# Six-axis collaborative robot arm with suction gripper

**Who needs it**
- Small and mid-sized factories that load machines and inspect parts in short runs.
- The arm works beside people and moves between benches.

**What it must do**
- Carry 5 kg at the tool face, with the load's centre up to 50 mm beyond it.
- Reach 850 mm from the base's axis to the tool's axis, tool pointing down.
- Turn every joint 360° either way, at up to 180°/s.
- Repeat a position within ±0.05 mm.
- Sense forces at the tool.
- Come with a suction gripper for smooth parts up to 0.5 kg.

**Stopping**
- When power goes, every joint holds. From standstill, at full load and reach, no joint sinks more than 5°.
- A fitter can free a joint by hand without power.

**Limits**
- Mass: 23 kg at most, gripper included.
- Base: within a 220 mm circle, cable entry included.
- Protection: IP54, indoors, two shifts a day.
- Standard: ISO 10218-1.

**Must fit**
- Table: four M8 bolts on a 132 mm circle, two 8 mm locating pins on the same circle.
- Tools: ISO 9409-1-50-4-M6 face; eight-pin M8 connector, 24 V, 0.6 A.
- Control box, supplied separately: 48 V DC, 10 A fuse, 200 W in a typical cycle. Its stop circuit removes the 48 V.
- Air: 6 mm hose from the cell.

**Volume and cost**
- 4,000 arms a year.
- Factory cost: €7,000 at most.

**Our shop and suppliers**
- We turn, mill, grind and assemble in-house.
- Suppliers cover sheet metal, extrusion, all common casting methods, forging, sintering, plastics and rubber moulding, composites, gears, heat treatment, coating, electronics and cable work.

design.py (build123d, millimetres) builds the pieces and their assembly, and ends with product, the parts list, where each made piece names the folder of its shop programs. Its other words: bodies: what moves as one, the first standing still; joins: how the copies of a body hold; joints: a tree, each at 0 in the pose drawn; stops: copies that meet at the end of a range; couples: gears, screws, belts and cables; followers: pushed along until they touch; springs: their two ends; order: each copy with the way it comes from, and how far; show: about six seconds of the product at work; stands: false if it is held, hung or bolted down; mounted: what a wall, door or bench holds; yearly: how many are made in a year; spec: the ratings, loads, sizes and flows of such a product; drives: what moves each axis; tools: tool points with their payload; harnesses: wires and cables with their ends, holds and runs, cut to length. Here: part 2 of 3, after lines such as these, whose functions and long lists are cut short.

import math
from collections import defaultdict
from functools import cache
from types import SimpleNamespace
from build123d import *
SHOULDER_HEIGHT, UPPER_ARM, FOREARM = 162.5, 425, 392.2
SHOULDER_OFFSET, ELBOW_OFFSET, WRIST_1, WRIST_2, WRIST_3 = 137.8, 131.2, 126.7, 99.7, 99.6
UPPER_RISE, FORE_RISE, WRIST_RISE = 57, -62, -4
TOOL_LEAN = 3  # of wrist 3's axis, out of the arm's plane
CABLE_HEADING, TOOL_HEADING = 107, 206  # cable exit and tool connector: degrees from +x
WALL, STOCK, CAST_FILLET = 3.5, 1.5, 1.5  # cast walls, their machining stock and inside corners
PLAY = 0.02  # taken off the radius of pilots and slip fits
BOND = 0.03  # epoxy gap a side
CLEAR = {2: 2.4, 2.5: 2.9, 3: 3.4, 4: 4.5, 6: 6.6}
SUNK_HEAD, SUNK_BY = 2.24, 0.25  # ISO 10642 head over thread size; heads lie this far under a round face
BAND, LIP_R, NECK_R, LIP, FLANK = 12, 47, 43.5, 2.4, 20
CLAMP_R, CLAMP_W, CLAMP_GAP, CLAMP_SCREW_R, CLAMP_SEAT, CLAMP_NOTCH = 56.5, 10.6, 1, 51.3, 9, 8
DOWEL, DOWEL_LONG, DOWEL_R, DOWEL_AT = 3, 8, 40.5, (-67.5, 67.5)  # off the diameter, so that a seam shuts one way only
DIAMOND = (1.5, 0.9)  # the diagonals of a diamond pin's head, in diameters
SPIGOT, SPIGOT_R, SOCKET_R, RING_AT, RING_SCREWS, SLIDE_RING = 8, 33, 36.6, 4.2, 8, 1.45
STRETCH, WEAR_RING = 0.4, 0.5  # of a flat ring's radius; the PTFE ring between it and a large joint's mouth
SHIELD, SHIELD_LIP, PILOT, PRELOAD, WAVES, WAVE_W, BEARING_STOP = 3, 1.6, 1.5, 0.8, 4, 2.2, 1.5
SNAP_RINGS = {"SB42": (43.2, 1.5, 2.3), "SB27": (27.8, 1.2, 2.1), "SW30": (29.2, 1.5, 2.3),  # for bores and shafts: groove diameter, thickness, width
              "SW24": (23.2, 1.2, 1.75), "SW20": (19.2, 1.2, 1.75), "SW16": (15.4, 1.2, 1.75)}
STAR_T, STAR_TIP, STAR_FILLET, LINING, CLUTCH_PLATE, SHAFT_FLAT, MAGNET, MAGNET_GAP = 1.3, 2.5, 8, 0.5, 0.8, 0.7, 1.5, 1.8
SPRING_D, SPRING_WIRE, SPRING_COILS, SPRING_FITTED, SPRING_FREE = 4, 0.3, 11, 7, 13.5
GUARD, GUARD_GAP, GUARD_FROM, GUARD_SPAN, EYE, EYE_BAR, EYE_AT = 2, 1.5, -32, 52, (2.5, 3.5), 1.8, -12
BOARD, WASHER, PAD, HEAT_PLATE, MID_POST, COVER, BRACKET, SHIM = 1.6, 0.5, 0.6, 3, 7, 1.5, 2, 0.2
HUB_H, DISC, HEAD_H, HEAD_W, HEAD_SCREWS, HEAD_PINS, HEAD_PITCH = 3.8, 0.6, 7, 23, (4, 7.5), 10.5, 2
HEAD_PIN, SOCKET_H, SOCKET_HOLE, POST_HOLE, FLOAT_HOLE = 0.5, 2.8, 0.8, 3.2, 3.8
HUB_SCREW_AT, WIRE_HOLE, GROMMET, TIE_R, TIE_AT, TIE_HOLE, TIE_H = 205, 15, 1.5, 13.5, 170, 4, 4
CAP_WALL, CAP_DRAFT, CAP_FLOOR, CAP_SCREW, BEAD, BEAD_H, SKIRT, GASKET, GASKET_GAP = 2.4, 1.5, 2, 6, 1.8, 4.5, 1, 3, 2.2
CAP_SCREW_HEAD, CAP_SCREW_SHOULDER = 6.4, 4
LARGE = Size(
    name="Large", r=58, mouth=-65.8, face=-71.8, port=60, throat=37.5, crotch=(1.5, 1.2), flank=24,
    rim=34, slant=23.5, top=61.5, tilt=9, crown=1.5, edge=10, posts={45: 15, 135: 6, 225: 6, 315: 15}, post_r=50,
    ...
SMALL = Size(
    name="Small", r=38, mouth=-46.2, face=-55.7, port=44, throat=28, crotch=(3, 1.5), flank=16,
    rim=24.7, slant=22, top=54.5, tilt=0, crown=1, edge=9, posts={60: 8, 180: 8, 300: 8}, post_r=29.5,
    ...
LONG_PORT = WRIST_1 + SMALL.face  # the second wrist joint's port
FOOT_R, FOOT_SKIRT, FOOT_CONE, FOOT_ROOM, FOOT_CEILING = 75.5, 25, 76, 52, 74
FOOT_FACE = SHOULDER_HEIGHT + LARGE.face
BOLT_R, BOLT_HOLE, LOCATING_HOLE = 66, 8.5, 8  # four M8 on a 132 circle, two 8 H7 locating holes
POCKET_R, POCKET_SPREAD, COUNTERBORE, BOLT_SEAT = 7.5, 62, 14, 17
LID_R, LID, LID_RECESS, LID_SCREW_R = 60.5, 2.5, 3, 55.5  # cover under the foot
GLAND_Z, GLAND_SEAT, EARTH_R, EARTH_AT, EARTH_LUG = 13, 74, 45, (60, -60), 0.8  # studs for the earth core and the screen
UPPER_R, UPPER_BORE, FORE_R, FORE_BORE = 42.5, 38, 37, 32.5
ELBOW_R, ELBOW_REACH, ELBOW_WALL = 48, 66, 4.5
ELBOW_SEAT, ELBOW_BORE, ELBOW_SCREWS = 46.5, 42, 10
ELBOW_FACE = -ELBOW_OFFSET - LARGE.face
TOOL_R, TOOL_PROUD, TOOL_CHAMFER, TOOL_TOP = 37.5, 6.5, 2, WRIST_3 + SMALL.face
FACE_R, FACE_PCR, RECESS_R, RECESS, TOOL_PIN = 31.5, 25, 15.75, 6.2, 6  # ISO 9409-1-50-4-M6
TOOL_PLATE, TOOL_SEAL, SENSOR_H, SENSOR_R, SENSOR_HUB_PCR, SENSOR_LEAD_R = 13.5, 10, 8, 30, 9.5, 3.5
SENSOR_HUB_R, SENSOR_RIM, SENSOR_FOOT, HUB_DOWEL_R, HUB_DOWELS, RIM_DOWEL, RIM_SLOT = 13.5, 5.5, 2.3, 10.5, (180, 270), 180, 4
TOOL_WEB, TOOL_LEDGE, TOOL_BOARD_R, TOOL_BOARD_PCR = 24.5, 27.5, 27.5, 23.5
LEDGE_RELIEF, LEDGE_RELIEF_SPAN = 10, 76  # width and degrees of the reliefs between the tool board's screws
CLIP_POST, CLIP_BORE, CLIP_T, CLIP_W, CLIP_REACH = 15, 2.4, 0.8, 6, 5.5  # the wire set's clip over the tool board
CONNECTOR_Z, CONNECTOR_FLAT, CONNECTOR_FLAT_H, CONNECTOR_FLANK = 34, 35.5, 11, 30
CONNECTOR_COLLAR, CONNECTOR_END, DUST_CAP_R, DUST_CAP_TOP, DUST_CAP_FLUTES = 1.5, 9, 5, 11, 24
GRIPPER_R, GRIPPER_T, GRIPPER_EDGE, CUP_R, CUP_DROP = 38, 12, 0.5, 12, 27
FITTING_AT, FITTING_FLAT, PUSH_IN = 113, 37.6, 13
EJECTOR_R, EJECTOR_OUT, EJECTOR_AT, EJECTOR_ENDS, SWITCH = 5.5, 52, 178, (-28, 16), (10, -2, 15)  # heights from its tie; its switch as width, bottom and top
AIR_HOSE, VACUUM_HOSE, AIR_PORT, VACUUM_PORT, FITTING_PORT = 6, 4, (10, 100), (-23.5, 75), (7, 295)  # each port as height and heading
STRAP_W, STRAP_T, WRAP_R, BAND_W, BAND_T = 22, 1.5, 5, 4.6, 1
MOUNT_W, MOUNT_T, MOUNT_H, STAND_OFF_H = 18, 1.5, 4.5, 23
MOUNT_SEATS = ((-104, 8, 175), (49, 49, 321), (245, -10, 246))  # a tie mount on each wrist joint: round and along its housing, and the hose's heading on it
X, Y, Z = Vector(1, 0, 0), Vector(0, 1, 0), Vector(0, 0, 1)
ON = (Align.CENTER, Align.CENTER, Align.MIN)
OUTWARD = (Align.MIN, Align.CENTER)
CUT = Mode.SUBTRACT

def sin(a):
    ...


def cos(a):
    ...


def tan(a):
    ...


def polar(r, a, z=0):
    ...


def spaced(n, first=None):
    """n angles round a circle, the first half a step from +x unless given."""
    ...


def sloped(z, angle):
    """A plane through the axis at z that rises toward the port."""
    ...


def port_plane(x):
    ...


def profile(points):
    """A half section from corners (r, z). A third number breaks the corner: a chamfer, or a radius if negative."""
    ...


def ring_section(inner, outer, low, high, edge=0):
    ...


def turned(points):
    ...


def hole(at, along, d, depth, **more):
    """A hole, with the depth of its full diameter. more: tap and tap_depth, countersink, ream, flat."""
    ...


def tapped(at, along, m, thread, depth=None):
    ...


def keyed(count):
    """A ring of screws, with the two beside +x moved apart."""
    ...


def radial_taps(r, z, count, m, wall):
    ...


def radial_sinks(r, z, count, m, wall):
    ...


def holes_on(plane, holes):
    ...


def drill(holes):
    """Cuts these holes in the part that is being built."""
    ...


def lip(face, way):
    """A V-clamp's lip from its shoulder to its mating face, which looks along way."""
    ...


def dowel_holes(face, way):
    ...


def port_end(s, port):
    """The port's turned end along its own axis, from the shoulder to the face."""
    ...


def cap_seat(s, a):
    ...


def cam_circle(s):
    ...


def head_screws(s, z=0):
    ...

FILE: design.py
def make_read_head():
    """Its nose reaches over the disc, and five pins plug into the socket on the board."""
    reach = BRACKET + HEAT_PLATE + WASHER - 0.6
    with BuildPart() as piece:
        with BuildSketch():
            Polygon((-3, -6), (1, -HEAD_W / 2), (8, -HEAD_W / 2), (12, -6), (12, 6), (8, HEAD_W / 2), (1, HEAD_W / 2), (-3, 6), align=None)
            with Locations([(HEAD_SCREWS[0], side * HEAD_SCREWS[1]) for side in (-1, 1)]):
                Circle(CLEAR[2.5] / 2, mode=CUT)
        extrude(amount=HEAD_H)
        with Locations((-2, 0, 0)):
            Box(5.4, HEAD_W, HUB_H, align=ON, mode=CUT)
        with Locations([(HEAD_PINS, k * HEAD_PITCH, -reach) for k in range(-2, 3)]):
            Cylinder(HEAD_PIN / 2, reach, align=ON)
    return piece.part


# ---------------------------------------------------------------- clamps and rings


def clamp_section():
    """Its flanks bear on both lips, and it stands clear of their tips and necks"""
    inner, root = NECK_R + 0.6, LIP_R + 0.4
    mouth, bottom = (LIP + (LIP_R - r) * tan(FLANK) for r in (inner, root))
    return [(inner, -CLAMP_W / 2, 0.3), (CLAMP_R, -CLAMP_W / 2, 0.3), (CLAMP_R, CLAMP_W / 2, 0.3), (inner, CLAMP_W / 2, 0.3),
            (inner, mouth), (root, bottom), (root, -bottom), (inner, -mouth)]


def clamp_holes():
    return [hole((CLAMP_SCREW_R, CLAMP_GAP / 2, 0), Y, CLEAR[4], CLAMP_SEAT), tapped((-CLAMP_SCREW_R, CLAMP_GAP / 2, 0), Y, 4, 12)]


def make_clamp_half():
    with BuildPart() as piece:
        revolve(profile(clamp_section()), Axis.Z, 180)
        split(bisect_by=Plane((0, CLAMP_GAP / 2, 0), z_dir=Y))
        with BuildSketch(Plane((CLAMP_SCREW_R, CLAMP_SEAT, 0), X, Y)):
            SlotCenterPoint((CLAMP_NOTCH, 0), (0, 0), CLAMP_NOTCH)
        extrude(amount=CLAMP_R, mode=CUT)
        drill(clamp_holes())
    return piece.part


def flat_ring(seat, outside, width):
    """A rubber band over a seam, with its bore as moulded: the seat stretches it."""
    return turned([(seat - STRETCH, -width / 2), (outside + 0.2, -width / 2, -0.5), (outside + 0.2, width / 2, -0.5), (seat - STRETCH, width / 2)])


def make_large_flat_ring():
    """At a turning seam it stands on the fixed side's shoulder, squeezed by 0.3, and holds the slide ring against the mouth."""
    return flat_ring(CLAMP_R, LARGE.r, BAND - 0.2)


def make_elbow_flat_ring():
    return flat_ring(ELBOW_SEAT, ELBOW_R, BAND - 0.2)


def make_small_flat_ring():
    return flat_ring(SOCKET_R, SMALL.r, SPIGOT)


def make_large_slide_ring():
    """Black PTFE between the flat ring and the whole face of the housing's mouth"""
    return turned(ring_section(LARGE.seal_r + 0.1, LARGE.r + 0.1, 0, WEAR_RING))


def make_small_slide_ring():
    return turned(ring_section(SOCKET_R + 0.05, SMALL.r + 0.1, 0, SLIDE_RING))


# ---------------------------------------------------------------- foot, tubes and elbow


def foot_section():
    shoulder = FOOT_FACE - BAND / 2
    return [(LID_R, 0, 0.4), (FOOT_R, 0, 0.6), (FOOT_R, FOOT_SKIRT, -6), (LARGE.r - 0.2, FOOT_CONE, -20), (LARGE.r - 0.2, shoulder, 0.3), *lip(FOOT_FACE, 1),
            (LARGE.throat, FOOT_FACE, 0.5), (LARGE.throat, FOOT_CEILING, 1), (FOOT_ROOM, FOOT_CEILING, -2), (FOOT_ROOM, LID_RECESS, 0.4), (LID_R, LID_RECESS)]


def foot_holes():
    """Bolt and locating holes, and those for cover, clip, earth screws, dowels and gland."""
    return [*(hole(polar(BOLT_R, a), Z, BOLT_HOLE, BOLT_SEAT + 1) for a in spaced(4)),
            *(hole(polar(BOLT_R, a, FOOT_SKIRT), -Z, COUNTERBORE, FOOT_SKIRT - BOLT_SEAT, flat=True) for a in spaced(4)),
            *(hole(polar(BOLT_R, a), Z, LOCATING_HOLE, 10, ream=True) for a in (90, 270)),
            *(tapped(polar(LID_SCREW_R, a, LID_RECESS), Z, 3, 6.5) for a in spaced(4, 22.5)), tapped((-EARTH_R, 0, FOOT_CEILING), Z, 3, 6),
            *(tapped(polar(EARTH_R, a, FOOT_CEILING), Z, 4, 6.4) for a in EARTH_AT), *dowel_holes(FOOT_FACE, 1),
            tapped((GLAND_SEAT, 0, GLAND_Z), -X, 16, 11, 24)]


def make_foot():
    with BuildPart() as piece:
        revolve(profile(foot_section()), Axis.Z)
        with BuildSketch(Plane.XY.offset(FOOT_SKIRT)):
            touch, far = polar(POCKET_R, 90 + POCKET_SPREAD), polar(POCKET_R, 90 + POCKET_SPREAD) + polar(35, POCKET_SPREAD)
            with PolarLocations(BOLT_R, 4, 45):
                Circle(POCKET_R)
                Polygon((touch.X, touch.Y), (touch.X, -touch.Y), (far.X, -far.Y), (far.X, far.Y), align=None)
        extrude(amount=FOOT_CONE, mode=CUT)
        split(bisect_by=port_plane(GLAND_SEAT), keep=Keep.BOTTOM)
        drill(foot_holes())
    return piece.part


def lid_holes():
    return [hole(polar(LID_SCREW_R, a), Z, CLEAR[3], LID + 1, countersink=SUNK_HEAD * 3) for a in spaced(4, 22.5)]


def make_foot_cover():
    with BuildPart() as piece:
        Cylinder(LID_R - 0.4, LID, align=ON)
        drill(lid_holes())
    return piece.part


UPPER_HALF = UPPER_ARM / 2 - LARGE.port - BAND / 2


def upper_tube_holes():
    return dowel_holes(UPPER_HALF, 1) + dowel_holes(-UPPER_HALF, -1)


def make_upper_tube():
    """Both ends are alike; z = 0 is the middle."""
    shoulder = UPPER_HALF - BAND / 2
    end = [(UPPER_R, shoulder - 18, -8), (LARGE.r - 0.4, shoulder - 4, -4), (LARGE.r - 0.4, shoulder, 0.3), *lip(UPPER_HALF, 1), (UPPER_BORE, UPPER_HALF, 0.3)]
    with BuildPart() as piece:
        revolve(profile(end + [(r, -z, *edge) for r, z, *edge in end[::-1]]), Axis.Z)
        drill(upper_tube_holes())
    return piece.part


def forearm_holes():
    return (radial_taps(ELBOW_BORE, ELBOW_REACH + BAND / 2, ELBOW_SCREWS, 4, ELBOW_BORE - FORE_BORE)
            + radial_sinks(SOCKET_R, FOREARM - SMALL.port - RING_AT, RING_SCREWS, 3, SOCKET_R - SPIGOT_R))


def make_forearm_tube():
    """z = 0 is the elbow's axis."""
    shoulder, end = ELBOW_REACH + BAND, FOREARM - SMALL.port
    with BuildPart() as piece:
        revolve(profile([(FORE_BORE, ELBOW_REACH, 1), (ELBOW_BORE - PLAY, ELBOW_REACH, 0.6), (ELBOW_BORE - PLAY, shoulder), (ELBOW_R - 0.3, shoulder, 0.3),
                         (ELBOW_R - 0.3, shoulder + 4, -4), (FORE_R, shoulder + 14, -6), (FORE_R, end - SPIGOT - 0.4), (SOCKET_R, end - SPIGOT), (SOCKET_R, end, 0.2),
                         (SPIGOT_R, end, 0.5), (SPIGOT_R, end - SPIGOT - 0.5), (FORE_BORE, end - SPIGOT - 1)]), Axis.Z)
        drill(forearm_holes())
    return piece.part


def bend(inset):
    """The elbow's quarter turn through circles, from the joint's side (-z) to the forearm's (+x)."""
    start, circles = ELBOW_FACE + BAND / 2, []
    for a in range(0, 91, 10):
        back = Vector(ELBOW_REACH - (ELBOW_REACH + LARGE.r) * cos(a), 0, start + (ELBOW_R - start) * sin(a))
        crook = Vector(ELBOW_REACH - (ELBOW_REACH - LARGE.r) * cos(a), 0, start - (ELBOW_R + start) * sin(a))
        across = back - crook
        circles.append(Face(Wire.make_circle(across.length / 2 - inset, Plane((back + crook) / 2, x_dir=-across, z_dir=across.cross(-Y)))))
    return circles


@cache
def elbow_skin():
    """The outside as cast, with stock on both ends."""
    start, end = ELBOW_FACE + BAND / 2, ELBOW_REACH + BAND
    with BuildPart() as skin:
        loft(bend(0))
        revolve(profile([(0, start), (LARGE.r - 0.2, start), (LARGE.r - 0.2, start - 1.1), (LIP_R + STOCK, start - STOCK), (LIP_R + STOCK, ELBOW_FACE - 1), (LARGE.throat - 3, ELBOW_FACE - 2), (0, ELBOW_FACE - 2)]), Axis.Z)
        revolve(port_plane(0) * profile([(0, ELBOW_REACH), (ELBOW_R - 0.2, ELBOW_REACH), (ELBOW_R - 0.2, end + 1), (ELBOW_BORE - 3, end + 2), (0, end + 2)]), Axis.X)
    return skin.part


@cache
def elbow_core():
    """The room inside, behind a flange at one end and a thick ring at the other"""
    with BuildPart() as core:
        loft(bend(ELBOW_WALL))
        split(bisect_by=Plane.XY.offset(ELBOW_FACE + BAND / 2 + ELBOW_WALL))
        split(bisect_by=port_plane(ELBOW_REACH - 3), keep=Keep.BOTTOM)
        with Locations((0, 0, ELBOW_FACE - 20)):
            Cylinder(LARGE.throat - STOCK, 32, align=ON)
        with Locations(port_plane(ELBOW_REACH - 4)):
            Cylinder(ELBOW_BORE - STOCK, 36, align=ON)
    return core.part


def elbow_socket():
    end = ELBOW_REACH + BAND
    return [(ELBOW_SEAT, ELBOW_REACH), (ELBOW_SEAT, end, 0.3), (ELBOW_BORE, end, 0.6), (ELBOW_BORE, ELBOW_REACH - 3.5)]


def elbow_holes():
    return dowel_holes(ELBOW_FACE, -1) + holes_on(port_plane(ELBOW_REACH), radial_sinks(ELBOW_SEAT, BAND / 2, ELBOW_SCREWS, 4, ELBOW_SEAT - ELBOW_BORE))


def make_elbow_piece():
    low, far = ELBOW_FACE - 5, ELBOW_REACH + BAND + 5
    with BuildPart() as piece:
        add(elbow_skin())
        add(elbow_core(), mode=CUT)
        revolve(profile([(LARGE.r + 1, low), (LARGE.r + 1, ELBOW_FACE + BAND / 2), *lip(ELBOW_FACE, -1), (LARGE.throat, ELBOW_FACE, 0.5),
                         (LARGE.throat, ELBOW_FACE + BAND), (0, ELBOW_FACE + BAND), (0, low)]), Axis.Z, mode=CUT)
        revolve(port_plane(0) * profile([(ELBOW_R + 1, far), (ELBOW_R + 1, ELBOW_REACH), *elbow_socket(), (0, elbow_socket()[-1][1]), (0, far)]), Axis.X, mode=CUT)
        drill(elbow_holes())
    return piece.part


# ---------------------------------------------------------------- tool flange and gripper (z = 0 is the tool face, +x the connector's side)

SENSOR_TOP, CLIP_Z = TOOL_PLATE + SENSOR_H, TOOL_LEDGE + BOARD + CLIP_POST


def tool_housing_holes():
    return [*(hole(polar(SENSOR_HUB_PCR, a, TOOL_WEB), -Z, CLEAR[4], 4, countersink=SUNK_HEAD * 4) for a in spaced(4)),
            *(hole(polar(HUB_DOWEL_R, a, TOOL_WEB), -Z, DOWEL, 4.5, ream=True) for a in HUB_DOWELS),
            *(tapped(polar(TOOL_BOARD_PCR, a, TOOL_LEDGE), -Z, 3, 9) for a in spaced(3)),
            *radial_taps(SPIGOT_R, TOOL_TOP + RING_AT, RING_SCREWS, 3, SPIGOT_R - SMALL.throat), tapped((CONNECTOR_FLAT, 0, CONNECTOR_Z), -X, 8, 10)]


def tool_housing_section():
    ledge = TOOL_BOARD_PCR - 3
    return profile([(FACE_R + 0.25, TOOL_PROUD, 0.8), (TOOL_R, TOOL_PROUD, TOOL_CHAMFER), (TOOL_R, TOOL_TOP, 0.3), *port_end(SMALL, TOOL_TOP), (SMALL.throat, TOOL_TOP + SPIGOT, 0.5),
                    (SMALL.throat, TOOL_LEDGE), (ledge, TOOL_LEDGE, 0.3), (ledge, TOOL_WEB), (SENSOR_LEAD_R, TOOL_WEB, 0.4), (SENSOR_LEAD_R, SENSOR_TOP, 0.4),
                    (SENSOR_HUB_R, SENSOR_TOP), (SENSOR_HUB_R, SENSOR_TOP - PILOT, 0.3), (FACE_R + 0.25, SENSOR_TOP - PILOT)])


def ledge_relief(angle):
    """The centre line of one relief in the tool board's ledge."""
    return Edge.make_circle(TOOL_BOARD_R - LEDGE_RELIEF / 2, start_angle=angle - LEDGE_RELIEF_SPAN / 2, end_angle=angle + LEDGE_RELIEF_SPAN / 2)


def make_tool_housing():
    """A recess in its web centres the sensor's hub, and two dowels carry the wrist's torque"""
    with BuildPart() as piece:
        revolve(tool_housing_section(), Axis.Z)
        with BuildSketch(Plane.XY.offset(TOOL_WEB)):  # the board lies on three lands, so its solder joints and vias stay clear of the metal
            for a in spaced(3, 0):
                SlotArc(ledge_relief(a), LEDGE_RELIEF)
        extrude(amount=TOOL_LEDGE - TOOL_WEB, mode=CUT)
        with BuildSketch(Plane.XZ), Locations((CONNECTOR_FLAT, CONNECTOR_Z)):
            floor, mouth = CONNECTOR_FLAT_H / 2, CONNECTOR_FLAT_H / 2 + 2.2 / tan(CONNECTOR_FLANK)
            Polygon((0, -floor), (2.2, -mouth), (2.2, mouth), (0, floor), align=None)
        extrude(amount=TOOL_R / 2, both=True, mode=CUT)
        drill(tool_housing_holes())
    return piece.part


def tool_plate_holes():
    return [*(tapped(polar(FACE_PCR, a), Z, 6, 8, 10.5) for a in spaced(4)), hole((FACE_PCR, 0, 0), Z, TOOL_PIN, RECESS, ream=True),
            *(tapped(polar(FACE_PCR, a, TOOL_PLATE), -Z, 3, 7) for a in spaced(8)), hole(polar(FACE_PCR, RIM_DOWEL, TOOL_PLATE), -Z, DOWEL, DOWEL_LONG / 2 + 0.6, ream=True)]


def make_tool_plate():
    """The ISO 9409-1-50-4-M6 face. It hangs on the force sensor alone, centred on its rim and clocked by a dowel; an O-ring closes the gap round it."""
    root = FACE_R - 0.95
    with BuildPart() as piece:
        revolve(profile([(0, RECESS), (RECESS_R, RECESS), (RECESS_R, 0, 0.5), (FACE_R, 0, 0.6), (FACE_R, TOOL_SEAL - 1), (root, TOOL_SEAL - 1), (root, TOOL_SEAL + 1),
                         (FACE_R, TOOL_SEAL + 1), (FACE_R, TOOL_PLATE + PILOT, 0.5), (SENSOR_R, TOOL_PLATE + PILOT, 0.3), (SENSOR_R, TOOL_PLATE), (0, TOOL_PLATE)]), Axis.Z)
        drill(tool_plate_holes())
    return piece.part


def make_force_sensor():
    """A rim on the tool plate and a hub on the housing's web, with four gauged spokes between"""
    with BuildPart() as piece:
        revolve(profile(ring_section(FACE_PCR - 4, SENSOR_R - 0.01, TOOL_PLATE, TOOL_PLATE + SENSOR_RIM, 0.4)), Axis.Z)
        revolve(profile([(0, TOOL_PLATE + 1), (SENSOR_HUB_R - 0.01, TOOL_PLATE + 1), (SENSOR_HUB_R - 0.01, SENSOR_TOP, 0.3), (0, SENSOR_TOP)]), Axis.Z)
        with Locations((0, 0, TOOL_PLATE + 1)), PolarLocations(17, 4):
            Box(10, 4, 4, align=ON)
        drill([hole(polar(FACE_PCR, a, SENSOR_TOP), -Z, d, depth, flat=True) for a in spaced(8) for d, depth in ((6, SENSOR_H - SENSOR_FOOT), (CLEAR[3], SENSOR_H))])
        drill([hole(polar(HUB_DOWEL_R, a, TOOL_WEB), -Z, DOWEL, DOWEL_LONG, flat=True) for a in HUB_DOWELS])
        with BuildSketch(Plane.XY.offset(TOOL_PLATE)), Locations(polar(FACE_PCR, RIM_DOWEL)):
            SlotOverall(RIM_SLOT, DOWEL, rotation=RIM_DOWEL)  # the rim centres it, so the dowel only clocks it
        extrude(amount=DOWEL_LONG / 2 + 0.3, mode=CUT)
        with Locations([polar(SENSOR_HUB_PCR, a, SENSOR_TOP) for a in spaced(4)]):
            Hole(2)
    return piece.part


def make_tool_board():
    with BuildPart() as piece:
        with BuildSketch():
            Circle(TOOL_BOARD_R)
            Circle(4, mode=CUT)
            with Locations([polar(TOOL_BOARD_PCR, a) for a in spaced(3)]):
                Circle(POST_HOLE / 2, mode=CUT)
        extrude(amount=BOARD)
    return piece.part


def wire_clip(bore):
    """A P-clip about its screw, with its eye toward +x."""
    r = bore / 2 + CLIP_T
    with BuildPart() as piece:
        with BuildSketch(Plane.XZ):
            with Locations((-CLIP_W / 2, CLIP_T)):
                Rectangle(CLIP_W / 2 + CLIP_REACH, 2 * CLIP_T, align=OUTWARD)
            with Locations((CLIP_REACH, r)):
                Circle(r)
                Circle(bore / 2, mode=CUT)
        extrude(amount=CLIP_W / 2, both=True)
        Hole(POST_HOLE / 2)
    return piece.part


def make_tool_connector():
    """M8 x 1 receptacle with eight pins, IEC 61076-2-104."""
    with BuildPart() as piece:
        revolve(profile([(0, -7), (4, -7, 0.5), (4, 0), (5, 0), (5, CONNECTOR_COLLAR, 0.3), (4, CONNECTOR_COLLAR), (4, CONNECTOR_END, 0.4), (3, CONNECTOR_END), (3, 3), (0, 3)]), Axis.Z)
        with Locations((0, 0, 3), *[polar(1.9, a, 3) for a in spaced(7)]):
            Cylinder(0.3, 5, align=ON)
    return piece.part


def make_dust_cap():
    """The knurled M8 x 1 cap that shuts the tool connector while no plug is in it."""
    with BuildPart() as piece:
        revolve(profile([(0, CONNECTOR_END), (4, CONNECTOR_END), (4, CONNECTOR_COLLAR + 0.5, 0.3), (DUST_CAP_R, CONNECTOR_COLLAR + 0.5, 0.2),
                         (DUST_CAP_R, DUST_CAP_TOP, -2.5), (0, DUST_CAP_TOP)]), Axis.Z)
        with BuildSketch(), PolarLocations(DUST_CAP_R, DUST_CAP_FLUTES):
            Rectangle(0.5, 0.5, rotation=45)
        extrude(amount=CONNECTOR_END - 2, mode=CUT)
    return piece.part


GRIPPER_SEAT, GRIPPER_PILOT, AIR_STUD, AIR_BORE = 5.5, 3, 5, 2.4


def gripper_holes():
    """Screw and dowel holes, and the vacuum's way from the cup to the fitting in the rim"""
    screws = [hole(polar(FACE_PCR, a, -GRIPPER_T), Z, d, depth, flat=True) for d, depth in ((11, GRIPPER_T - GRIPPER_SEAT), (CLEAR[6], GRIPPER_T + 1)) for a in spaced(4)]
    return [*screws, hole((FACE_PCR, 0, 0), -Z, TOOL_PIN, 6.3, ream=True), tapped((0, 0, -GRIPPER_T), Z, 5, AIR_STUD + 1.3),
            tapped(polar(FITTING_FLAT, FITTING_AT, -GRIPPER_T / 2), polar(-1, FITTING_AT), 5, AIR_STUD + 2, FITTING_FLAT)]


def gripper_section():
    pilot = RECESS_R - PLAY
    return [(0, -GRIPPER_T), (GRIPPER_R, -GRIPPER_T, GRIPPER_EDGE), (GRIPPER_R, 0, GRIPPER_EDGE), (pilot, 0), (pilot, GRIPPER_PILOT, 0.5), (0, GRIPPER_PILOT)]


def make_gripper_plate():
    """It mates with the ISO 9409-1-50-4-M6 face; a flat on its rim seats the fitting's gasket."""
    with BuildPart() as piece:
        revolve(profile(gripper_section()), Axis.Z)
        split(bisect_by=Plane(polar(FITTING_FLAT, FITTING_AT), z_dir=polar(-1, FITTING_AT)))
        drill(gripper_holes())
    return piece.part


def air_port(height, heading):
    return Plane(Z * height, Z, polar(1, heading))


def push_in(hose):
    """A push-in socket along z, with its release collar."""
    r, neck = hose / 2 + 1.8, hose / 2 + 0.6
    return turned([(0, 0), (r, 0), (r, PUSH_IN - 2, 0.4), (neck, PUSH_IN - 2), (neck, PUSH_IN - 1), (r, PUSH_IN - 1), (r, PUSH_IN, 0.3), (0, PUSH_IN)])


def make_fitting():
    """Push-in elbow, M5 for a 4 mm tube."""
    top = FITTING_PORT[0] + 4.2
    with BuildPart() as piece:
        with BuildSketch():
            RegularPolygon(4.5, 6, major_radius=False)
        extrude(amount=2.5)
        revolve(profile([(0, -AIR_STUD), (2.5, -AIR_STUD, 0.4), (2.5, 1), (4.2, 1), (4.2, top, 1), (0, top)]), Axis.Z)
        with Locations(air_port(*FITTING_PORT)):
            add(push_in(VACUUM_HOSE))
            Cylinder(AIR_BORE / 2 - 0.1, PUSH_IN, align=ON, mode=CUT)
        with Locations((0, 0, -AIR_STUD)):
            Cylinder(AIR_BORE / 2, AIR_STUD + top - 2, align=ON, mode=CUT)
    return piece.part


def make_ejector():
    """Air enters by the upper port, draws from the lower one and leaves by the cross hole. Its switch, at -x, holds it clear of the turning dust cap."""
    (low, high), (width, under, over) = EJECTOR_ENDS, SWITCH
    with BuildPart() as piece:
        revolve(profile([(0, low), (4.5, low, 1), (4.5, low + 13), (EJECTOR_R, low + 14), (EJECTOR_R, high, 1), (0, high)]), Axis.Z)
        with BuildSketch(Plane.XY.offset(under)):
            Rectangle(EJECTOR_OUT - SMALL.r + 1, width, rotation=180, align=OUTWARD)
            with Locations((-EJECTOR_OUT, 0)):
                Circle(SMALL.r, mode=CUT)
        extrude(amount=over - under)
        for port, hose in ((AIR_PORT, AIR_HOSE), (VACUUM_PORT, VACUUM_HOSE)):
            with Locations(air_port(*port)):
                add(push_in(hose))
        with Locations(air_port(*AIR_PORT), air_port(*VACUUM_PORT), air_port(low / 3, 0)):
            Cylinder(AIR_BORE / 2 - 0.1, PUSH_IN, align=ON, mode=CUT)
        with Locations((0, 0, (low + high) / 2)):
            Cylinder(AIR_BORE / 2, high - low - 4, mode=CUT)
    return piece.part


def make_cup_stem():
    with BuildPart() as piece:
        with BuildSketch():
            RegularPolygon(7, 6, major_radius=False)
        extrude(amount=-5)
        revolve(profile([(0, AIR_STUD), (2.5, AIR_STUD, 0.4), (2.5, -1), (5, -1), (5, -9), (2.5, -9), (2.5, -12), (3.2, -12), (2.4, -14.5), (0, -14.5)]), Axis.Z)
        Cylinder(AIR_BORE / 2, 40, mode=CUT)
    return piece.part


def make_suction_cup():
    return turned([(2.4, -9), (5, -9), (5, -15, -3), (CUP_R, -CUP_DROP), (CUP_R - 1, -CUP_DROP), (2.4, -15.5), (2.4, -14.5), (3.2, -12), (2.4, -12)])


def belt(r, eye, apart):
    """The outline round a circle about the origin and a smaller one at +x."""
    a = math.degrees(math.acos((r - eye) / apart))
    near, far = [polar(r, side * a) for side in (1, -1)], [X * apart + polar(eye, side * a) for side in (1, -1)]
    return Face(Wire([Edge.make_three_point_arc(near[0], -X * r, near[1]), Edge.make_line(near[1], far[1]),
                      Edge.make_three_point_arc(far[1], X * (apart + eye), far[0]), Edge.make_line(far[0], near[0])]))


def strap_eye(r):
    return r + 2 * STRAP_T + WRAP_R


def strap(r):
    """Hook-and-loop webbing that goes twice round the wrapped hose, at +x, and then round the tube."""
    with BuildPart() as piece:
        with BuildSketch():
            add(belt(r + STRAP_T, WRAP_R + 2 * STRAP_T, strap_eye(r)))
            add(belt(r, WRAP_R + STRAP_T, strap_eye(r)), mode=CUT)
            with Locations((strap_eye(r), 0)):
                Circle(WRAP_R + 2 * STRAP_T - 0.1)
                Circle(WRAP_R, mode=CUT)
        extrude(amount=STRAP_W / 2, both=True)
    return piece.part


def make_ejector_tie():
    """A cable tie round the third wrist joint and, at +x, the ejector; its head lies on the far side."""
    with BuildPart() as piece:
        with BuildSketch():
            add(belt(SMALL.r + BAND_T, EJECTOR_R + BAND_T, EJECTOR_OUT))
            add(belt(SMALL.r, EJECTOR_R, EJECTOR_OUT), mode=CUT)
            with Locations(polar(SMALL.r + BAND_T / 2, 120)):
                Rectangle(3.5, 6, rotation=120, align=OUTWARD)
        extrude(amount=BAND_W / 2, both=True)
    return piece.part


def tie_base(height):
    """A pliant tie mount, bonded to a wrist housing whose axis is y. The tie passes under its four-way bridge"""
    with BuildPart() as piece:
        with BuildSketch(Plane.XY.offset(SMALL.r)):
            RectangleRounded(MOUNT_W, MOUNT_W, 4)
        extrude(amount=MOUNT_H, both=True)
        Cylinder(SMALL.r + MOUNT_T, 2 * MOUNT_W, rotation=(90, 0, 0), mode=Mode.INTERSECT)
        with BuildSketch(Plane.XY.offset(SMALL.r)):
            RectangleRounded(10, 10, 2)
        extrude(amount=height)
        with BuildSketch(Plane.XY.offset(SMALL.r + height - 1.4)), PolarLocations(0, 2, angular_range=180):
            Rectangle(MOUNT_W, BAND_W + 0.4)
        extrude(amount=-BAND_T - 0.4, mode=CUT)
        Cylinder(SMALL.r, 2 * MOUNT_W, rotation=(90, 0, 0), mode=CUT)
    return piece.part


# ---------------------------------------------------------------- standard parts

KEY = {2: 1.5, 2.5: 2, 3: 2.5, 4: 3, 6: 5, 8: 6}
HEAD = {2: 3.8, 2.5: 4.5, 3: 5.5, 4: 7, 6: 10, 8: 13}
BEARINGS = {LARGE.front: "6806", LARGE.rear: "6805", LARGE.steady: "F6703", SMALL.front: "6704", SMALL.rear: "6803", SMALL.steady: "F6700"}
FLOATING = (LARGE.rear, SMALL.rear)  # their outer rings slide under the wave washers


def socket_screw(points, top, key, depth):
    with BuildPart() as piece:
        revolve(profile(points), Axis.Z)
        with BuildSketch(Plane.XY.offset(top)):
            RegularPolygon(key / 2, 6, major_radius=False)
        extrude(amount=-depth, mode=CUT)
    return piece.part


def cap_screw(m, length):
    return socket_screw([(0, -length), (m / 2, -length, 0.12 * m), (m / 2, 0), (HEAD[m] / 2, 0), (HEAD[m] / 2, m, 0.1 * m), (0, m)], m, KEY[m], 0.55 * m)

def make_base_bolt():
    """M8 x 30, without the end that is in the machine table"""
    with BuildPart() as piece:
        add(cap_screw(8, 30))
        split(bisect_by=Plane.XY.offset(-BOLT_SEAT))
    return piece.part


def sealing_screw():
    """M3 with a low six-lobe head. Its shoulder seats on the post, so that the cap bears only the O-ring under the head, which is left undrawn"""
    head, shoulder, top = CAP_SCREW_HEAD / 2, CAP_SCREW_SHOULDER / 2, 2
    with BuildPart() as piece:
        revolve(profile([(0, -CAP_SCREW), (1.5, -CAP_SCREW, 0.3), (1.5, -CAP_FLOOR), (shoulder, -CAP_FLOOR), (shoulder, 0), (head, 0), (head, top, -1.2), (0, top)]), Axis.Z)
        with BuildSketch(Plane.XY.offset(top)):  # T10, ISO 10664
            Circle(1.4)
            with PolarLocations(1.55, 6):
                Circle(0.55, mode=CUT)
        extrude(amount=-1.5, mode=CUT)
    return piece.part


def sunk_screw(m, length):
    head = SUNK_HEAD * m / 2
    return socket_screw([(0, -length), (m / 2, -length, 0.1 * m), (m / 2, m / 2 - head), (head, 0), (0, 0)], 0, KEY[m] - 0.5, 0.44 * m)


def set_screw(m, length):
    return socket_screw([(0, -length), (m / 2, -length, 0.15 * m), (m / 2, 0), (0, 0)], 0, m / 2, 0.4 * length)


def post_thread(length):
    return min(length - 1.2, 7)


def hex_post(length, stud):
    """M3, male and female, 5.5 across flats; it stands on z = 0."""
    with BuildPart() as piece:
        with BuildSketch():
            RegularPolygon(2.75, 6, major_radius=False, rotation=30)
        extrude(amount=length)
        revolve(profile([(0, -stud), (1.5, -stud, 0.3), (1.5, 0), (0, 0)]), Axis.Z)
        drill([hole((0, 0, length), -Z, 3, post_thread(length), flat=True)])
    return piece.part


def dowel(d, length):
    return turned([(0, 0), (d / 2, 0, 0.1 * d), (d / 2, length, 0.1 * d), (0, length)])


def diamond_pin(d, length):
    """A round p6 shank, and over a neck a g6 head that bears on two lands, at +x and -x, and is relieved along y"""
    r, neck, head, half = 1.0015 * d / 2, 0.43 * d, d / 2 - 0.005, length / 2
    with BuildPart() as piece:
        revolve(profile([(0, 0), (r, 0, 0.1 * d), (r, half - 0.3), (neck, half - 0.3), (neck, half), (head, half), (head, length, 0.1 * d), (0, length)]), Axis.Z)
        with BuildSketch(Plane.XY.offset(half)):
            Circle(d)
            Polygon(*(polar(DIAMOND[k % 2] * r, 90 * k) for k in range(4)), align=None, mode=CUT)
        extrude(amount=half, mode=CUT)
    return piece.part


def o_ring(bore, cord):
    with BuildPart() as piece:
        Torus((bore + cord) / 2, cord / 2)
    return piece.part


def ball_track(bore, outside, width, gap):
    r, ball = bore / 2 + 0.16 * (outside - bore) + gap, (-0.07 if (bore, outside, width) in FLOATING else 0.18) * (outside - bore)
    return [(r, 0), (r, width / 2 - abs(ball)), (r + ball, width / 2), (r, width / 2 + abs(ball)), (r, width)]


def inner_ring(bore, outside, width):
    return turned([(bore / 2, 0, 0.3), *ball_track(bore, outside, width, 0), (bore / 2, width, 0.3)])


def outer_ring(bore, outside, width, flange=0):
    """Its seals lie 0.2 under its faces."""
    r, land = outside / 2, outside / 2 - 0.12 * (outside - bore)
    rim = [(r, width - flange), (r + flange, width - flange), (r + flange, width)] if flange else [(r, width, 0.3)]
    (lip_r, _), *track, _ = ball_track(bore, outside, width, 0.02)[::-1]
    return turned([(r, 0, 0.3), *rim, (land, width), (land, width - 0.2), (lip_r, width - 0.2), *track, (lip_r, 0.2), (land, 0.2), (land, 0)])


BASE_CABLE = 9


def make_gland():
    with BuildPart() as piece:
        with BuildSketch():
            RegularPolygon(9.5, 6, major_radius=False)
        extrude(amount=3.5)
        revolve(profile([(0, -8), (8, -8, 0.6), (8, 1), (7.6, 1), (7.6, 5.5), (10.6, 5.5), (10.6, 19), (7.6, 25), (0, 25)]), Axis.Z)
        Cylinder(BASE_CABLE / 2, 60, mode=CUT)
    return piece.part


# ---------------------------------------------------------------- the pose


def rising(a):
    return Vector(cos(a), 0, sin(a))


UPPER, FORE, WRIST = rising(UPPER_RISE), rising(FORE_RISE), rising(WRIST_RISE)
TOOL_UP = rising(WRIST_RISE + 90) * cos(TOOL_LEAN) + Y * sin(TOOL_LEAN)
SHOULDER = Z * SHOULDER_HEIGHT + Y * SHOULDER_OFFSET
ELBOW = Plane(SHOULDER + UPPER * UPPER_ARM - Y * ELBOW_OFFSET, FORE, -Y)
WRIST_AT = ELBOW.origin + FORE * FOREARM
HAND_AT = WRIST_AT + Y * WRIST_1 + WRIST * WRIST_2
FOOT = Plane((0, 0, 0), polar(1, CABLE_HEADING), Z)
BASE_CLIP = Plane(FOOT.from_local_coords((-EARTH_R, 0, FOOT_CEILING)), FOOT.x_dir, -Z)
UPPER_TUBE = Plane(SHOULDER + UPPER * UPPER_ARM / 2, Y, UPPER)
FORE_TUBE = Plane(ELBOW.origin, -Y, FORE)
TOOL = Plane(HAND_AT - TOOL_UP * WRIST_3, WRIST * cos(TOOL_HEADING) + TOOL_UP.cross(WRIST) * sin(TOOL_HEADING), TOOL_UP)
FITTING = Plane(TOOL.location * Plane(polar(FITTING_FLAT, FITTING_AT, -GRIPPER_T / 2), Z, polar(1, FITTING_AT)).location)
LINKS = ["foot", "shoulder", "upper arm", "forearm", "wrist 1 link", "wrist 2 link", "tool flange"]


def axis(name, s, origin, port, cap_side, clocked, carrier, output, angle, reach=None):
    """A joint module in its place. carrier holds its housing; clocked is +x of its output flange; angle is the controller's."""
    return SimpleNamespace(name=name, s=s, plane=Plane(origin, port, cap_side), out=Plane(origin, clocked, cap_side), carrier=carrier, output=output,
                           angle=angle, port=reach or s.port, rotor=f"{name} rotor", slip=f"{name} brake clutch", brake=f"{name} brake", pin=f"{name} brake pin")


AXES = [
    axis("base", LARGE, Z * SHOULDER_HEIGHT, Y, Z, FOOT.x_dir, "shoulder", "foot", 270 - CABLE_HEADING),
    axis("shoulder", LARGE, SHOULDER, UPPER, Y, Z, "upper arm", "shoulder", -UPPER_RISE),
    axis("elbow", LARGE, SHOULDER + UPPER * UPPER_ARM, -UPPER, Y, FORE, "upper arm", "forearm", UPPER_RISE - FORE_RISE),
    axis("wrist 1", SMALL, WRIST_AT, -FORE, -Y, -WRIST, "forearm", "wrist 1 link", FORE_RISE - WRIST_RISE - 90),
    axis("wrist 2", SMALL, WRIST_AT + Y * WRIST_1, -Y, -WRIST, TOOL_UP, "wrist 1 link", "wrist 2 link", -90 - TOOL_LEAN, LONG_PORT),
    axis("wrist 3", SMALL, HAND_AT, -WRIST, TOOL_UP, TOOL.x_dir, "wrist 2 link", "tool flange", 180 - TOOL_HEADING),
]
STRAPS = [Plane(start + way * at, rising(rise + side) * cos(back) + Y * sin(back), way)  # +x points to the hose
          for start, way, rise, at, side, back in ((SHOULDER, UPPER, UPPER_RISE, 127, -90, -28), (SHOULDER, UPPER, UPPER_RISE, 305, -90, -28),
                                                   (ELBOW.origin, FORE, FORE_RISE, 126, 90, -25), (ELBOW.origin, FORE, FORE_RISE, 327, 90, -20))]
EJECTOR_TIE = Plane(AXES[5].plane.location * Pos(Z=SMALL.mouth + BAND_W / 2 + 0.3) * Rot(Z=EJECTOR_AT))
EJECTOR = Plane(EJECTOR_TIE.location * Pos(X=EJECTOR_OUT))


def hose_mount(j, around, along):
    """Wrist 2's mount sits on its long port, the others on the barrel."""
    lie, normal = (X, Y * sin(around) - Z * cos(around)) if j.port == LONG_PORT else (Z, polar(1, around))
    return Plane(j.plane.location * Plane(lie * along, lie.cross(normal), normal).location)


HOSE_MOUNTS = [hose_mount(j, *seat[:2]) for j, seat in zip(AXES[3:], MOUNT_SEATS)]

# ---------------------------------------------------------------- copies, joins and order of assembly

# Screws and posts go in with threadlocker, the air fittings with thread sealant; the caps' screws and the posts under them go in dry, as it cracks PC-ABS.
# The gears' screws are class 12.9: M4 and M3 take 4.5 and 2 N m in the steel ring, 4 and 1.4 N m in the housing. The caps' take 0.4 N m.

places, bodies, joins = defaultdict(list), {link: [] for link in LINKS}, []


def copy(piece, body, place):
    """Enters one more copy of the piece, and gives its name."""
    places[piece].append(place)
    name = f"{piece}-{len(places[piece])}"
    bodies.setdefault(body, []).append(name)
    return name


def put(steps, names, way=None, travel=0, **more):
    steps.append({"put": [names] if isinstance(names, str) else list(names), **({"from": way, "travel": travel} if way else {}), **more})
    return names


def put_group(steps, name, built, way, travel):
    steps.append({"group": name, "steps": built})
    put(steps, f"@{name}", way, travel)


def join(a, b, how):
    joins.append([a, b, how])


def pointing(plane, at, way):
    return plane.location * Plane(at, z_dir=way).location


def build_joint(j):
    """Places the pieces of one joint module, and gives the steps that build it on the bench."""
    s, n, up, steps = j.s, j.s.name, j.plane.z_dir, []
    at = lambda z=0, r=0, a=0: j.plane.location * Pos(polar(r, a, z)) * Rot(Z=a)
    above = lambda names, travel=90: put(steps, names, up, travel)
    below = lambda names, travel=70: put(steps, names, -up, travel)

    def bearing(size, z, inner):
        return [copy(f"{BEARINGS[size]} outer ring", j.carrier, at(z)), copy(f"{BEARINGS[size]} inner ring", inner, at(z))]

    def ring_under(ring, z, body):
        return copy(f"Snap ring {ring}", body, at(z - SNAP_RINGS[ring][1]))

    def lined_plate(name, z, side):
        plate = put(pair := [], copy(f"{n} clutch plate", j.rotor, at(z)))
        face = put(pair, copy(f"{n} lining", j.rotor, at(z + (CLUTCH_PLATE + BOND if side > 0 else -BOND - LINING))), up * side, 10)
        put_group(steps, f"{j.name} {name} clutch plate", pair, up, 60)
        join(face, plate, "glue")
        return face

    def posts(length, stud, z, angles):
        return above([copy(f"Post {length}+{stud}", j.carrier, at(z, s.post_r, a)) for a in angles], 70)

    # Motor
    j.housing = put(steps, copy(f"{n if j.port == s.port else 'Long'} housing", j.carrier, at()))
    front = below(bearing(s.front, s.front_z, j.rotor))  # it locates the shaft both ways, between shoulders and snap rings
    below(ring_under(s.bore_ring, s.front_z, j.carrier))
    j.stator = above(copy(f"{n} stator", j.carrier, at()))
    shaft = put(spindle := [], copy(f"{n} motor shaft", j.rotor, at()))
    j.magnets = put(spindle, copy(f"{n} rotor", j.rotor, at()), -up, 70)
    put_group(steps, f"{j.name} motor shaft", spindle, up, 125)
    below(ring_under(s.shaft_ring, s.front_z, j.rotor))
    rear = above(bearing(s.rear, s.rear_z, j.rotor))
    above(copy(f"{n} wave washer", j.carrier, at(s.rear_top)))
    j.shield = above(copy(f"{n} end shield", j.carrier, at()))
    posts(s.low_post, 8, s.deck + SHIELD, s.posts)
    join(front[0], j.housing, "press"), join(front[1], shaft, "press"), join(rear[1], shaft, "press")
    join(j.stator, j.housing, "glue"), join(j.magnets, shaft, "glue")

    # Gear and output
    j.hat, j.ring, j.cam = below([copy(f"{n} flexspline", j.carrier, at()), copy(f"{n} circular spline", j.output, j.out.location), copy(f"{n} wave generator", j.rotor, at())])
    below([copy(f"Screw M{s.m}x{s.hat_screw}", j.carrier, at(s.race, s.hat_pcr, a) * Rot(X=180)) for a in spaced(s.screws)])
    below([copy(f"Screw M{s.cam_m}x8", j.rotor, at(s.cam_seat, cam_circle(s), a) * Rot(X=180)) for a in spaced(4)])
    join(below(copy(f"{n} inner seal", j.rotor, at(s.ring + 1 + s.cam_seal[2]) * Rot(X=180))), j.cam, "press")
    join(below(copy(f"{n} lip seal", j.carrier, at(s.seal[0]))), j.housing, "press")
    j.flange = put(output := [], copy(f"{n} output flange", j.output, j.out.location))
    tube = put(output, copy(f"{n} cable tube", j.output, j.out.location), -up, 120)
    sleeve = put(output, copy(f"{n} seal sleeve", j.output, j.out.location * Pos(Z=s.ring)), up, 120)
    put_group(steps, f"{j.name} output", output, -up, 125)
    below([copy(f"Screw M{s.m}x{s.ring_screw}", j.output, pointing(j.out, polar(s.ring_pcr, a, s.web), -Z)) for a in spaced(s.ring_screws)], 30)
    join(tube, j.flange, "glue"), join(sleeve, tube, "glue")
    if s is LARGE:
        below(copy("Large slide ring", j.output, at(s.mouth - WEAR_RING)), 20)

    # Brake
    j.spring = above(copy("Brake spring", j.carrier, at(s.pin_foot - SPRING_FITTED, s.pin_r, s.pin_at)))
    j.bolt = above(copy(f"{n} brake pin", j.pin, at(s.pin_top, s.pin_r, s.pin_at)))
    lined_plate("lower", s.clutch, 1)
    j.star = above(copy(f"{n} brake star", j.slip, at(s.star, 0, s.pin_at + 180 / s.star_arms)))
    j.lining = lined_plate("upper", s.clutch_top - CLUTCH_PLATE, -1)
    for flip in (180, 0):
        above(copy(f"{n} disc spring", j.rotor, at(s.clutch_top + s.cone[2]) * Rot(X=flip)))
    above(ring_under(s.clutch_ring, s.magnet, j.rotor))
    join(above(copy(f"{n} magnet ring", j.rotor, at(s.magnet))), shaft, "glue")

    # Board
    j.board = put(board := [], copy(f"{n} board", j.carrier, at(s.board + BOARD) * Rot(X=180)))
    j.coil, j.plunger = put(board, [copy(name, body, at(s.board + BOARD, s.pin_r, s.pin_at)) for name, body in (("Solenoid", j.carrier), ("Plunger", j.brake))], up, 20)
    socket = put(board, copy("Head socket", j.carrier, at(s.board + BOARD, s.disc_r + HEAD_PINS, s.head_at)), up, 20)
    for washer in put(board, [copy("Board washer", j.carrier, at(s.board + BOARD, s.post_r, a)) for a in s.posts], up, 20):
        join(washer, j.board, "glue")
    put_group(steps, f"{j.name} board", board, up, 60)
    above(copy(f"{n} thermal pad", j.carrier, at(s.board + BOARD)), 50)
    join(j.coil, j.board, "solder"), join(socket, j.board, "solder")

    # Output encoder
    plate = put(steady := [], copy(f"{n} heat plate", j.carrier, at(s.plate)))
    join(put(steady, bearing(s.steady, s.steady_top - s.steady[2], j.output), up, 15)[0], plate, "press")
    put_group(steps, f"{j.name} heat plate", steady, up, 50)
    posts(MID_POST, 10, s.plate_top, s.posts)
    above(copy(f"{n} shim", j.output, at(s.steady_top)), 40)
    hub = above(copy(f"{n} encoder hub", j.output, at(s.hub, 0, HUB_SCREW_AT)), 40)
    side = polar(1, HUB_SCREW_AT)
    put(steps, copy("Set screw M2x4", j.output, pointing(j.plane, side * (s.steady[0] / 2 + 4) + Z * (s.hub + HUB_H / 2 + 0.1), side)), way_on(j.plane, side), 70)
    above(copy("Head bracket", j.carrier, at(s.plate_top, s.disc_r, s.head_at)), 40)
    join(above(copy(f"{n} encoder disc", j.output, at(s.hub + HUB_H)), 40), hub, "glue")
    above(copy("Read head", j.carrier, at(s.plate_top + BRACKET, s.disc_r, s.head_at)), 40)
    above([copy("Screw M2.5x12", j.carrier, j.plane.location * Pos(p)) for p in head_screws(s, s.plate_top + BRACKET + HEAD_H)], 40)
    cover = above(copy(f"{n} cover plate", j.carrier, at(s.cover)), 40)
    above(copy("Grommet", j.carrier, at(s.cover)), 40)
    j.mount = above(copy("Tie mount", j.carrier, at(s.cover + COVER, TIE_R, TIE_AT) * Rot(Z=180)), 40)
    join(j.mount, cover, "snap")
    for length in sorted(set(s.posts.values())):
        j.last = posts(length, 6, s.cover + COVER, [a for a in s.posts if s.posts[a] == length])[-1]
    return steps


def way_on(plane, way):
    return plane.from_local_coords(way) - plane.origin


def fit_dowels(steps, plane, body, into):
    """A dowel and a diamond pin in the mating face that lies in the plane and looks along its z."""
    pins = [copy(name, body, plane.location * Pos(polar(DOWEL_R, a, -DOWEL_LONG / 2))) for name, a in zip(("Dowel 3x8", "Diamond pin 3x8"), DOWEL_AT)]
    for pin in put(steps, pins, plane.z_dir, 15):
        join(pin, into, "press")  # the dowel is m6 in H7, a light drive; once the seam is shut it is captive


def fit_flat_ring(steps, size, plane, body, seat):
    join(put(steps, copy(f"{size} flat ring", body, plane.location), in_place="opened"), seat, "press")


def fit_clamp(steps, plane, body, first, second, mouth=0):
    """Two halves over the lips of first and second, drawn together by two screws at 4 N m, and the flat ring over them.

    At a turning seam, mouth is the side of the plane on which the slide ring lies.
    """
    sides = [plane, Plane(plane.origin, -plane.x_dir, plane.z_dir)]
    halves = [put(steps, copy("Clamp half", body, p.location), p.y_dir, 70) for p in sides]
    for p, half in zip(sides, halves):
        put(steps, copy("Screw M4x20", body, pointing(p, (CLAMP_SCREW_R, CLAMP_SEAT, 0), Y)), p.y_dir, 70)
        join(half, first, "clamp"), join(half, second, "clamp")
    put(steps, copy("Large flat ring", body, plane.offset(-mouth * WEAR_RING / 2).location), in_place="opened")


def fit_radial_screws(steps, screw, count, r, plane, body):
    for a in keyed(count):
        put(steps, copy(screw, body, pointing(plane, polar(r - SUNK_BY, a), polar(1, a))), way_on(plane, polar(1, a)), 16)


def fit_socket(steps, plane, body, socket):
    """Eight screws and a flat ring on the socket whose mouth lies in the plane and whose depth is along its z."""
    fit_radial_screws(steps, "Sunk screw M3x8", RING_SCREWS, SOCKET_R, plane.offset(RING_AT), body)
    fit_flat_ring(steps, "Small", plane.offset(SPIGOT / 2), body, socket)


def build_base(base, module):
    """The foot under the base joint. Its cable is threaded, spliced, clipped and earthed from below before the cover shuts it."""
    steps, seam = [], FOOT.offset(FOOT_FACE)
    foot = put(steps, copy("Foot", "foot", FOOT.location))
    put(steps, copy("Gland", "foot", pointing(FOOT, (GLAND_SEAT, 0, GLAND_Z), X)), FOOT.x_dir, 20)
    fit_dowels(steps, seam, "foot", foot)
    put_group(steps, "base joint", module, Z, 30)
    fit_clamp(steps, seam, "foot", foot, base.flange, mouth=1)
    for a in EARTH_AT:
        put(steps, copy("Earth washer", "foot", pointing(FOOT, polar(EARTH_R, a, FOOT_CEILING), -Z)), -Z, 90)
        put(steps, copy("Screw M4x6", "foot", pointing(FOOT, polar(EARTH_R, a, FOOT_CEILING - EARTH_LUG), -Z)), -Z, 90)
    put(steps, copy("Base clip", "foot", BASE_CLIP.location), -Z, 90)
    put(steps, copy("Screw M3x6", "foot", BASE_CLIP.offset(2 * CLIP_T).location), -Z, 90)
    put(steps, copy("Foot cover", "foot", FOOT.location * Pos(Z=LID_RECESS - LID)), -Z, 15)
    put(steps, [copy("Sunk screw M3x8", "foot", pointing(FOOT, h["at"] + Z * (LID_RECESS - LID), -Z)) for h in lid_holes()], -Z, 20)
    return steps


def build_tool_flange():
    steps, body, up = [], "tool flange", TOOL.z_dir
    plate = put(steps, copy("Tool plate", body, TOOL.location))
    put(steps, copy("Tool O-ring", body, TOOL.location * Pos(Z=TOOL_SEAL)), up, 15)
    join(put(steps, copy("Dowel 3x8", body, TOOL.location * Pos(polar(FACE_PCR, RIM_DOWEL, TOOL_PLATE - DOWEL_LONG / 2))), up, 15), plate, "press")
    pinned = []  # on the press, with the hub supported, so that the spokes carry nothing
    sensor = put(pinned, copy("Force sensor", body, TOOL.location))
    for pin in put(pinned, [copy("Diamond pin 3x8", body, TOOL.location * Pos(polar(HUB_DOWEL_R, a, TOOL_WEB - DOWEL_LONG)) * Rot(Z=a + 90)) for a in HUB_DOWELS], up, 15):
        join(pin, sensor, "press")
    put_group(steps, "pinned sensor", pinned, up, 15)
    put(steps, [copy("Screw M3x8", body, TOOL.location * Pos(polar(FACE_PCR, a, TOOL_PLATE + SENSOR_FOOT))) for a in spaced(8)], up, 25)
    put(steps, copy("Tool housing", body, TOOL.location), up, 25)
    put(steps, [copy("Sunk screw M4x10", body, TOOL.location * Pos(polar(SENSOR_HUB_PCR, a, TOOL_WEB))) for a in spaced(4)], up, 45)
    put(steps, copy("Tool board", body, TOOL.location * Pos(Z=TOOL_LEDGE)), up, 40)
    put(steps, [copy("Screw M3x6", body, TOOL.location * Pos(polar(TOOL_BOARD_PCR, a, TOOL_LEDGE + BOARD))) for a in (-60, 60)], up, 40)
    for name in ("Tool connector", "Dust cap"):
        put(steps, copy(name, body, pointing(TOOL, (CONNECTOR_FLAT, 0, CONNECTOR_Z), X)), TOOL.x_dir, 20)
    for name, z in ((f"Post {CLIP_POST}+6", TOOL_LEDGE + BOARD), ("Wire clip", CLIP_Z), ("Screw M3x6", CLIP_Z + 2 * CLIP_T)):
        put(steps, copy(name, body, TOOL.location * Pos(-TOOL_BOARD_PCR, 0, z)), up, 40)
    return steps


def fit_cap(steps, j):
    s, up = j.s, j.plane.z_dir
    put(steps, copy(f"{s.name} gasket", j.carrier, j.plane.location * sloped(s.rim, s.slant).location), up, 50)
    put(steps, copy(f"{s.name} cap", j.carrier, j.plane.location), up, 50)
    put(steps, [copy("Sealing screw", j.carrier, j.plane.location * Pos(polar(s.post_r, a, cap_seat(s, a)))) for a in s.posts], up, 20)


def fit_gripper(steps):
    body, down, built = "tool flange", -TOOL.z_dir, []
    plate = put(built, copy("Gripper plate", body, TOOL.location))
    join(put(built, copy("Diamond pin 6x12", body, TOOL.location * Pos(FACE_PCR, 0, -6) * Rot(Z=90)), -down, 15), plate, "press")
    put(built, copy("Fitting", body, FITTING.location), FITTING.z_dir, 15)
    stem = put(built, copy("Cup stem", body, TOOL.location * Pos(Z=-GRIPPER_T)), down, 15)
    join(put(built, copy("Suction cup", body, TOOL.location * Pos(Z=-GRIPPER_T)), down, 15), stem, "press")
    put_group(steps, "gripper", built, down, 15)
    put(steps, [copy("Screw M6x12", body, pointing(TOOL, polar(FACE_PCR, a, -GRIPPER_SEAT), -Z)) for a in spaced(4)], down, 25)
    wrist = AXES[5]
    ejector = put(steps, copy("Ejector", wrist.carrier, EJECTOR.location), EJECTOR.x_dir, 20)
    tie = put(steps, copy("Ejector tie", wrist.carrier, EJECTOR_TIE.location), in_place="tied")
    join(tie, wrist.housing, "tie"), join(tie, ejector, "tie")
    for j, plane, name in zip(AXES[3:], HOSE_MOUNTS, ("Hose stand-off", "Hose mount", "Hose mount")):
        j.hose_mount = put(steps, copy(name, j.carrier, plane.location), plane.z_dir, 15)
        join(j.hose_mount, j.housing, "glue")


def build_arm():
    """From the foot outward; each seam is closed before the next module comes."""
    base, shoulder, elbow, wrist_1, wrist_2, wrist_3 = AXES
    modules = {j.name: build_joint(j) for j in AXES}
    steps = [{"group": "base", "steps": build_base(base, modules["base"])}, {"put": ["@base"]}]
    mount = lambda j, way: put_group(steps, f"{j.name} joint", modules[j.name], way, 30)
    for a in spaced(4):
        put(steps, copy("Base bolt", "foot", FOOT.location * Pos(polar(BOLT_R, a, BOLT_SEAT))), path=[Z * 45, way_on(FOOT, polar(70, a))])

    seam = shoulder.out.offset(LARGE.face)
    fit_dowels(steps, seam, "shoulder", base.housing)
    mount(shoulder, Y)
    fit_clamp(steps, seam, "shoulder", base.housing, shoulder.flange, mouth=1)

    seam = UPPER_TUBE.offset(-UPPER_HALF)
    fit_dowels(steps, seam, "upper arm", shoulder.housing)
    tube = put(steps, copy("Upper tube", "upper arm", UPPER_TUBE.location), UPPER, 30)
    fit_clamp(steps, seam, "upper arm", shoulder.housing, tube)

    seam = UPPER_TUBE.offset(UPPER_HALF)
    fit_dowels(steps, seam, "upper arm", tube)
    mount(elbow, UPPER)
    fit_clamp(steps, seam, "upper arm", tube, elbow.housing)

    seam = ELBOW.offset(ELBOW_FACE)
    fit_dowels(steps, seam, "forearm", elbow.flange)
    bent = put(steps, copy("Elbow piece", "forearm", ELBOW.location), -Y, 30)
    fit_clamp(steps, seam, "forearm", elbow.flange, bent, mouth=-1)

    seam = FORE_TUBE.offset(ELBOW_REACH + BAND / 2)
    tube = put(steps, copy("Forearm tube", "forearm", FORE_TUBE.location), FORE, 30)
    fit_radial_screws(steps, "Sunk screw M4x12", ELBOW_SCREWS, ELBOW_SEAT, seam, "forearm")
    fit_flat_ring(steps, "Elbow", seam, "forearm", bent)

    mount(wrist_1, FORE)
    fit_socket(steps, Plane(wrist_1.plane.location * port_plane(SMALL.port).location), "forearm", tube)
    for j, after in ((wrist_1, wrist_2), (wrist_2, wrist_3), (wrist_3, None)):
        seam, way = j.out.offset(SMALL.face), -j.out.z_dir
        put(steps, copy("Small slide ring", j.output, seam.offset(SPIGOT).location), way, 20)
        if after:
            mount(after, way)
        else:
            put_group(steps, "tool flange", build_tool_flange(), way, 30)
        fit_socket(steps, seam, j.output, j.flange)

    for j in AXES:
        fit_cap(steps, j)
    fit_gripper(steps)
    for plane, (name, body) in zip(STRAPS, 2 * [("Upper", "upper arm")] + 2 * [("Forearm", "forearm")]):
        join(put(steps, copy(f"{name} strap", body, plane.location), in_place="wound"), f"{name} tube-1", "tie")  # closed by hook and loop
    return steps


order = build_arm()

# ---------------------------------------------------------------- wiring

# Rails: 48 V from the control box, fused there at 10 A slow (8 A without end, 12 A for seconds), through the base cable and in AWG18 from board to board as far as wrist 1.
#   Each wrist board has two 3 A slow fuses: one for itself, and one for the AWG22 wires and 3 A plugs beyond it. All its plugs are keyed: XT30 (large), JST VH (small), JST XH (tool).
#   Behind a 1 A fuse, each joint board makes 12 V, 1 A (gate drivers, brake) and 3.3 V, 0.1 A; the tool board 0, 12 or 24 V, 0.6 A and 3.3 V, 0.15 A.
# Braking energy: goes back along the 48 V rail. The braking unit, between control box and base cable, has 4700 uF, charged through a resistor that a relay then bridges, and a chopper, on at 52 V and off at 50.5 V,
#   with a 4.7 ohm resistor (575 W while on, 100 W without end). The boards then stay under 55 V; their 58 V trip is for a failed chopper, and their suppressors for spikes.
# Motors: the three half bridges of their joint's board, by the motor's leads at J5; peaks of 12.5 A rms (large) and 3 A rms (small).
#   Their shunts are read by amplifiers U11 to U13 for the controller, and by U14 and U15 for the second processor.
# Brakes: switches Q7 and Q8 in series, one for each processor, drive the solenoid at J7 with 0.85 A, then hold it with pulses.
# Encoders: chip U8 over the magnet ring on the controller U1; the read head at J6 on the second processor U9, which can cut gate drivers and brake.
# Force sensor: tool board J6. Tool connector: tool board J5. All boards hang on one twisted RS-485 pair.
# Stop button: wired to the control box, which slows the arm and cuts the 48 V. Under 40.6 V the 12 V converters stop: the motors lose power and every brake pin rises.
# Gripper: air and the vacuum switch's lead come from the cell, strapped along the tubes, to the ejector on wrist 3's housing; a thin tube takes the vacuum on to the cup.

PHASES = {"U": "blue", "V": "yellow", "W": "green"}
TAILS = {("Large", "centre"): (58, 68), ("Large", "port"): (59, 50), ("Small", "centre"): (35, 48), ("Small", "port"): (51, 42)}  # power and bus, from plug to tie
MOTOR_LEADS, BUNDLE = {"Large": 80, "Small": 55}, {"Large": 3.4, "Small": 2.6}
PORT_LOOP = {"Large": (25, 62), "Small": (18, 43)}  # its radius, and how far along the port it lies


def on(plane, *points):
    return [plane.from_local_coords(p) for p in points]


def spot(plane, at, **ways):
    return {"at": plane.from_local_coords(at), **{name: way_on(plane, way) for name, way in ways.items()}}


def twisted(*via):
    return {"via": list(via), "cover": "twisted"}


def plug_pins(key, poles):
    return [*(f"{key} power.{pin}" for pin in poles), f"{key} bus.1", f"{key} bus.2"]


def tails(j, side, key):
    """A wire set's two plugs at one joint and the tie at which their pairs part: over the cable tube, or through the end shield's eye.

    A large joint's grommet and tube pass its plugs whole; a small tube passes bare contacts only, whose housings go on after threading.
    The eye is tied through the port, before its seam shuts. The tie over the tube is closed with the joint at the middle of its range.
    """
    s, centre = j.s, side == "centre"
    edge, top = (s.board_flat + s.inside) / 2, s.cover + (17 if s is LARGE else 11)
    bar = polar(s.eye + (EYE[0] + EYE_BAR) / 2, EYE_AT, s.deck + SHIELD + BUNDLE[s.name] / 2)
    if centre:
        refs, tie = ("J2", "J4"), {"tie": j.mount, **spot(j.plane, Z * (s.cover + COVER + TIE_H), along=Z)}
    else:
        refs, tie = ("J1", "J3"), {"tie": j.shield, "after": j.last, **spot(j.plane, bar, along=polar(1, EYE_AT + 90))}
    ends, runs = {}, []
    for kind, ref, length in zip(("power", "bus"), refs, TAILS[s.name, side]):
        y, high = s.sockets[ref], top if kind == "power" or centre else top - 7
        way = [(0.8 * s.socket_row, 0.8 * y, high), (6, 6 * y / s.socket_row, high)] if centre else [((s.socket_row + edge) / 2, y, high), (edge, (y + bar.Y + 6) / 2, s.board + 8), (edge, bar.Y + 6, bar.Z + 6)]
        ends[f"{key} {kind}"] = {"board": j.board, "ref": ref, **({"fitted_in_place": s is SMALL, "keyed": "red sleeve"} if centre else {})}
        runs.append(twisted(f"{key} {kind}", length, *on(j.plane, *way), key))
    return SimpleNamespace(ends=ends, holds={key: tie}, runs=runs, feed=s.feeds[refs[0]], pins=plug_pins(key, s.poles))
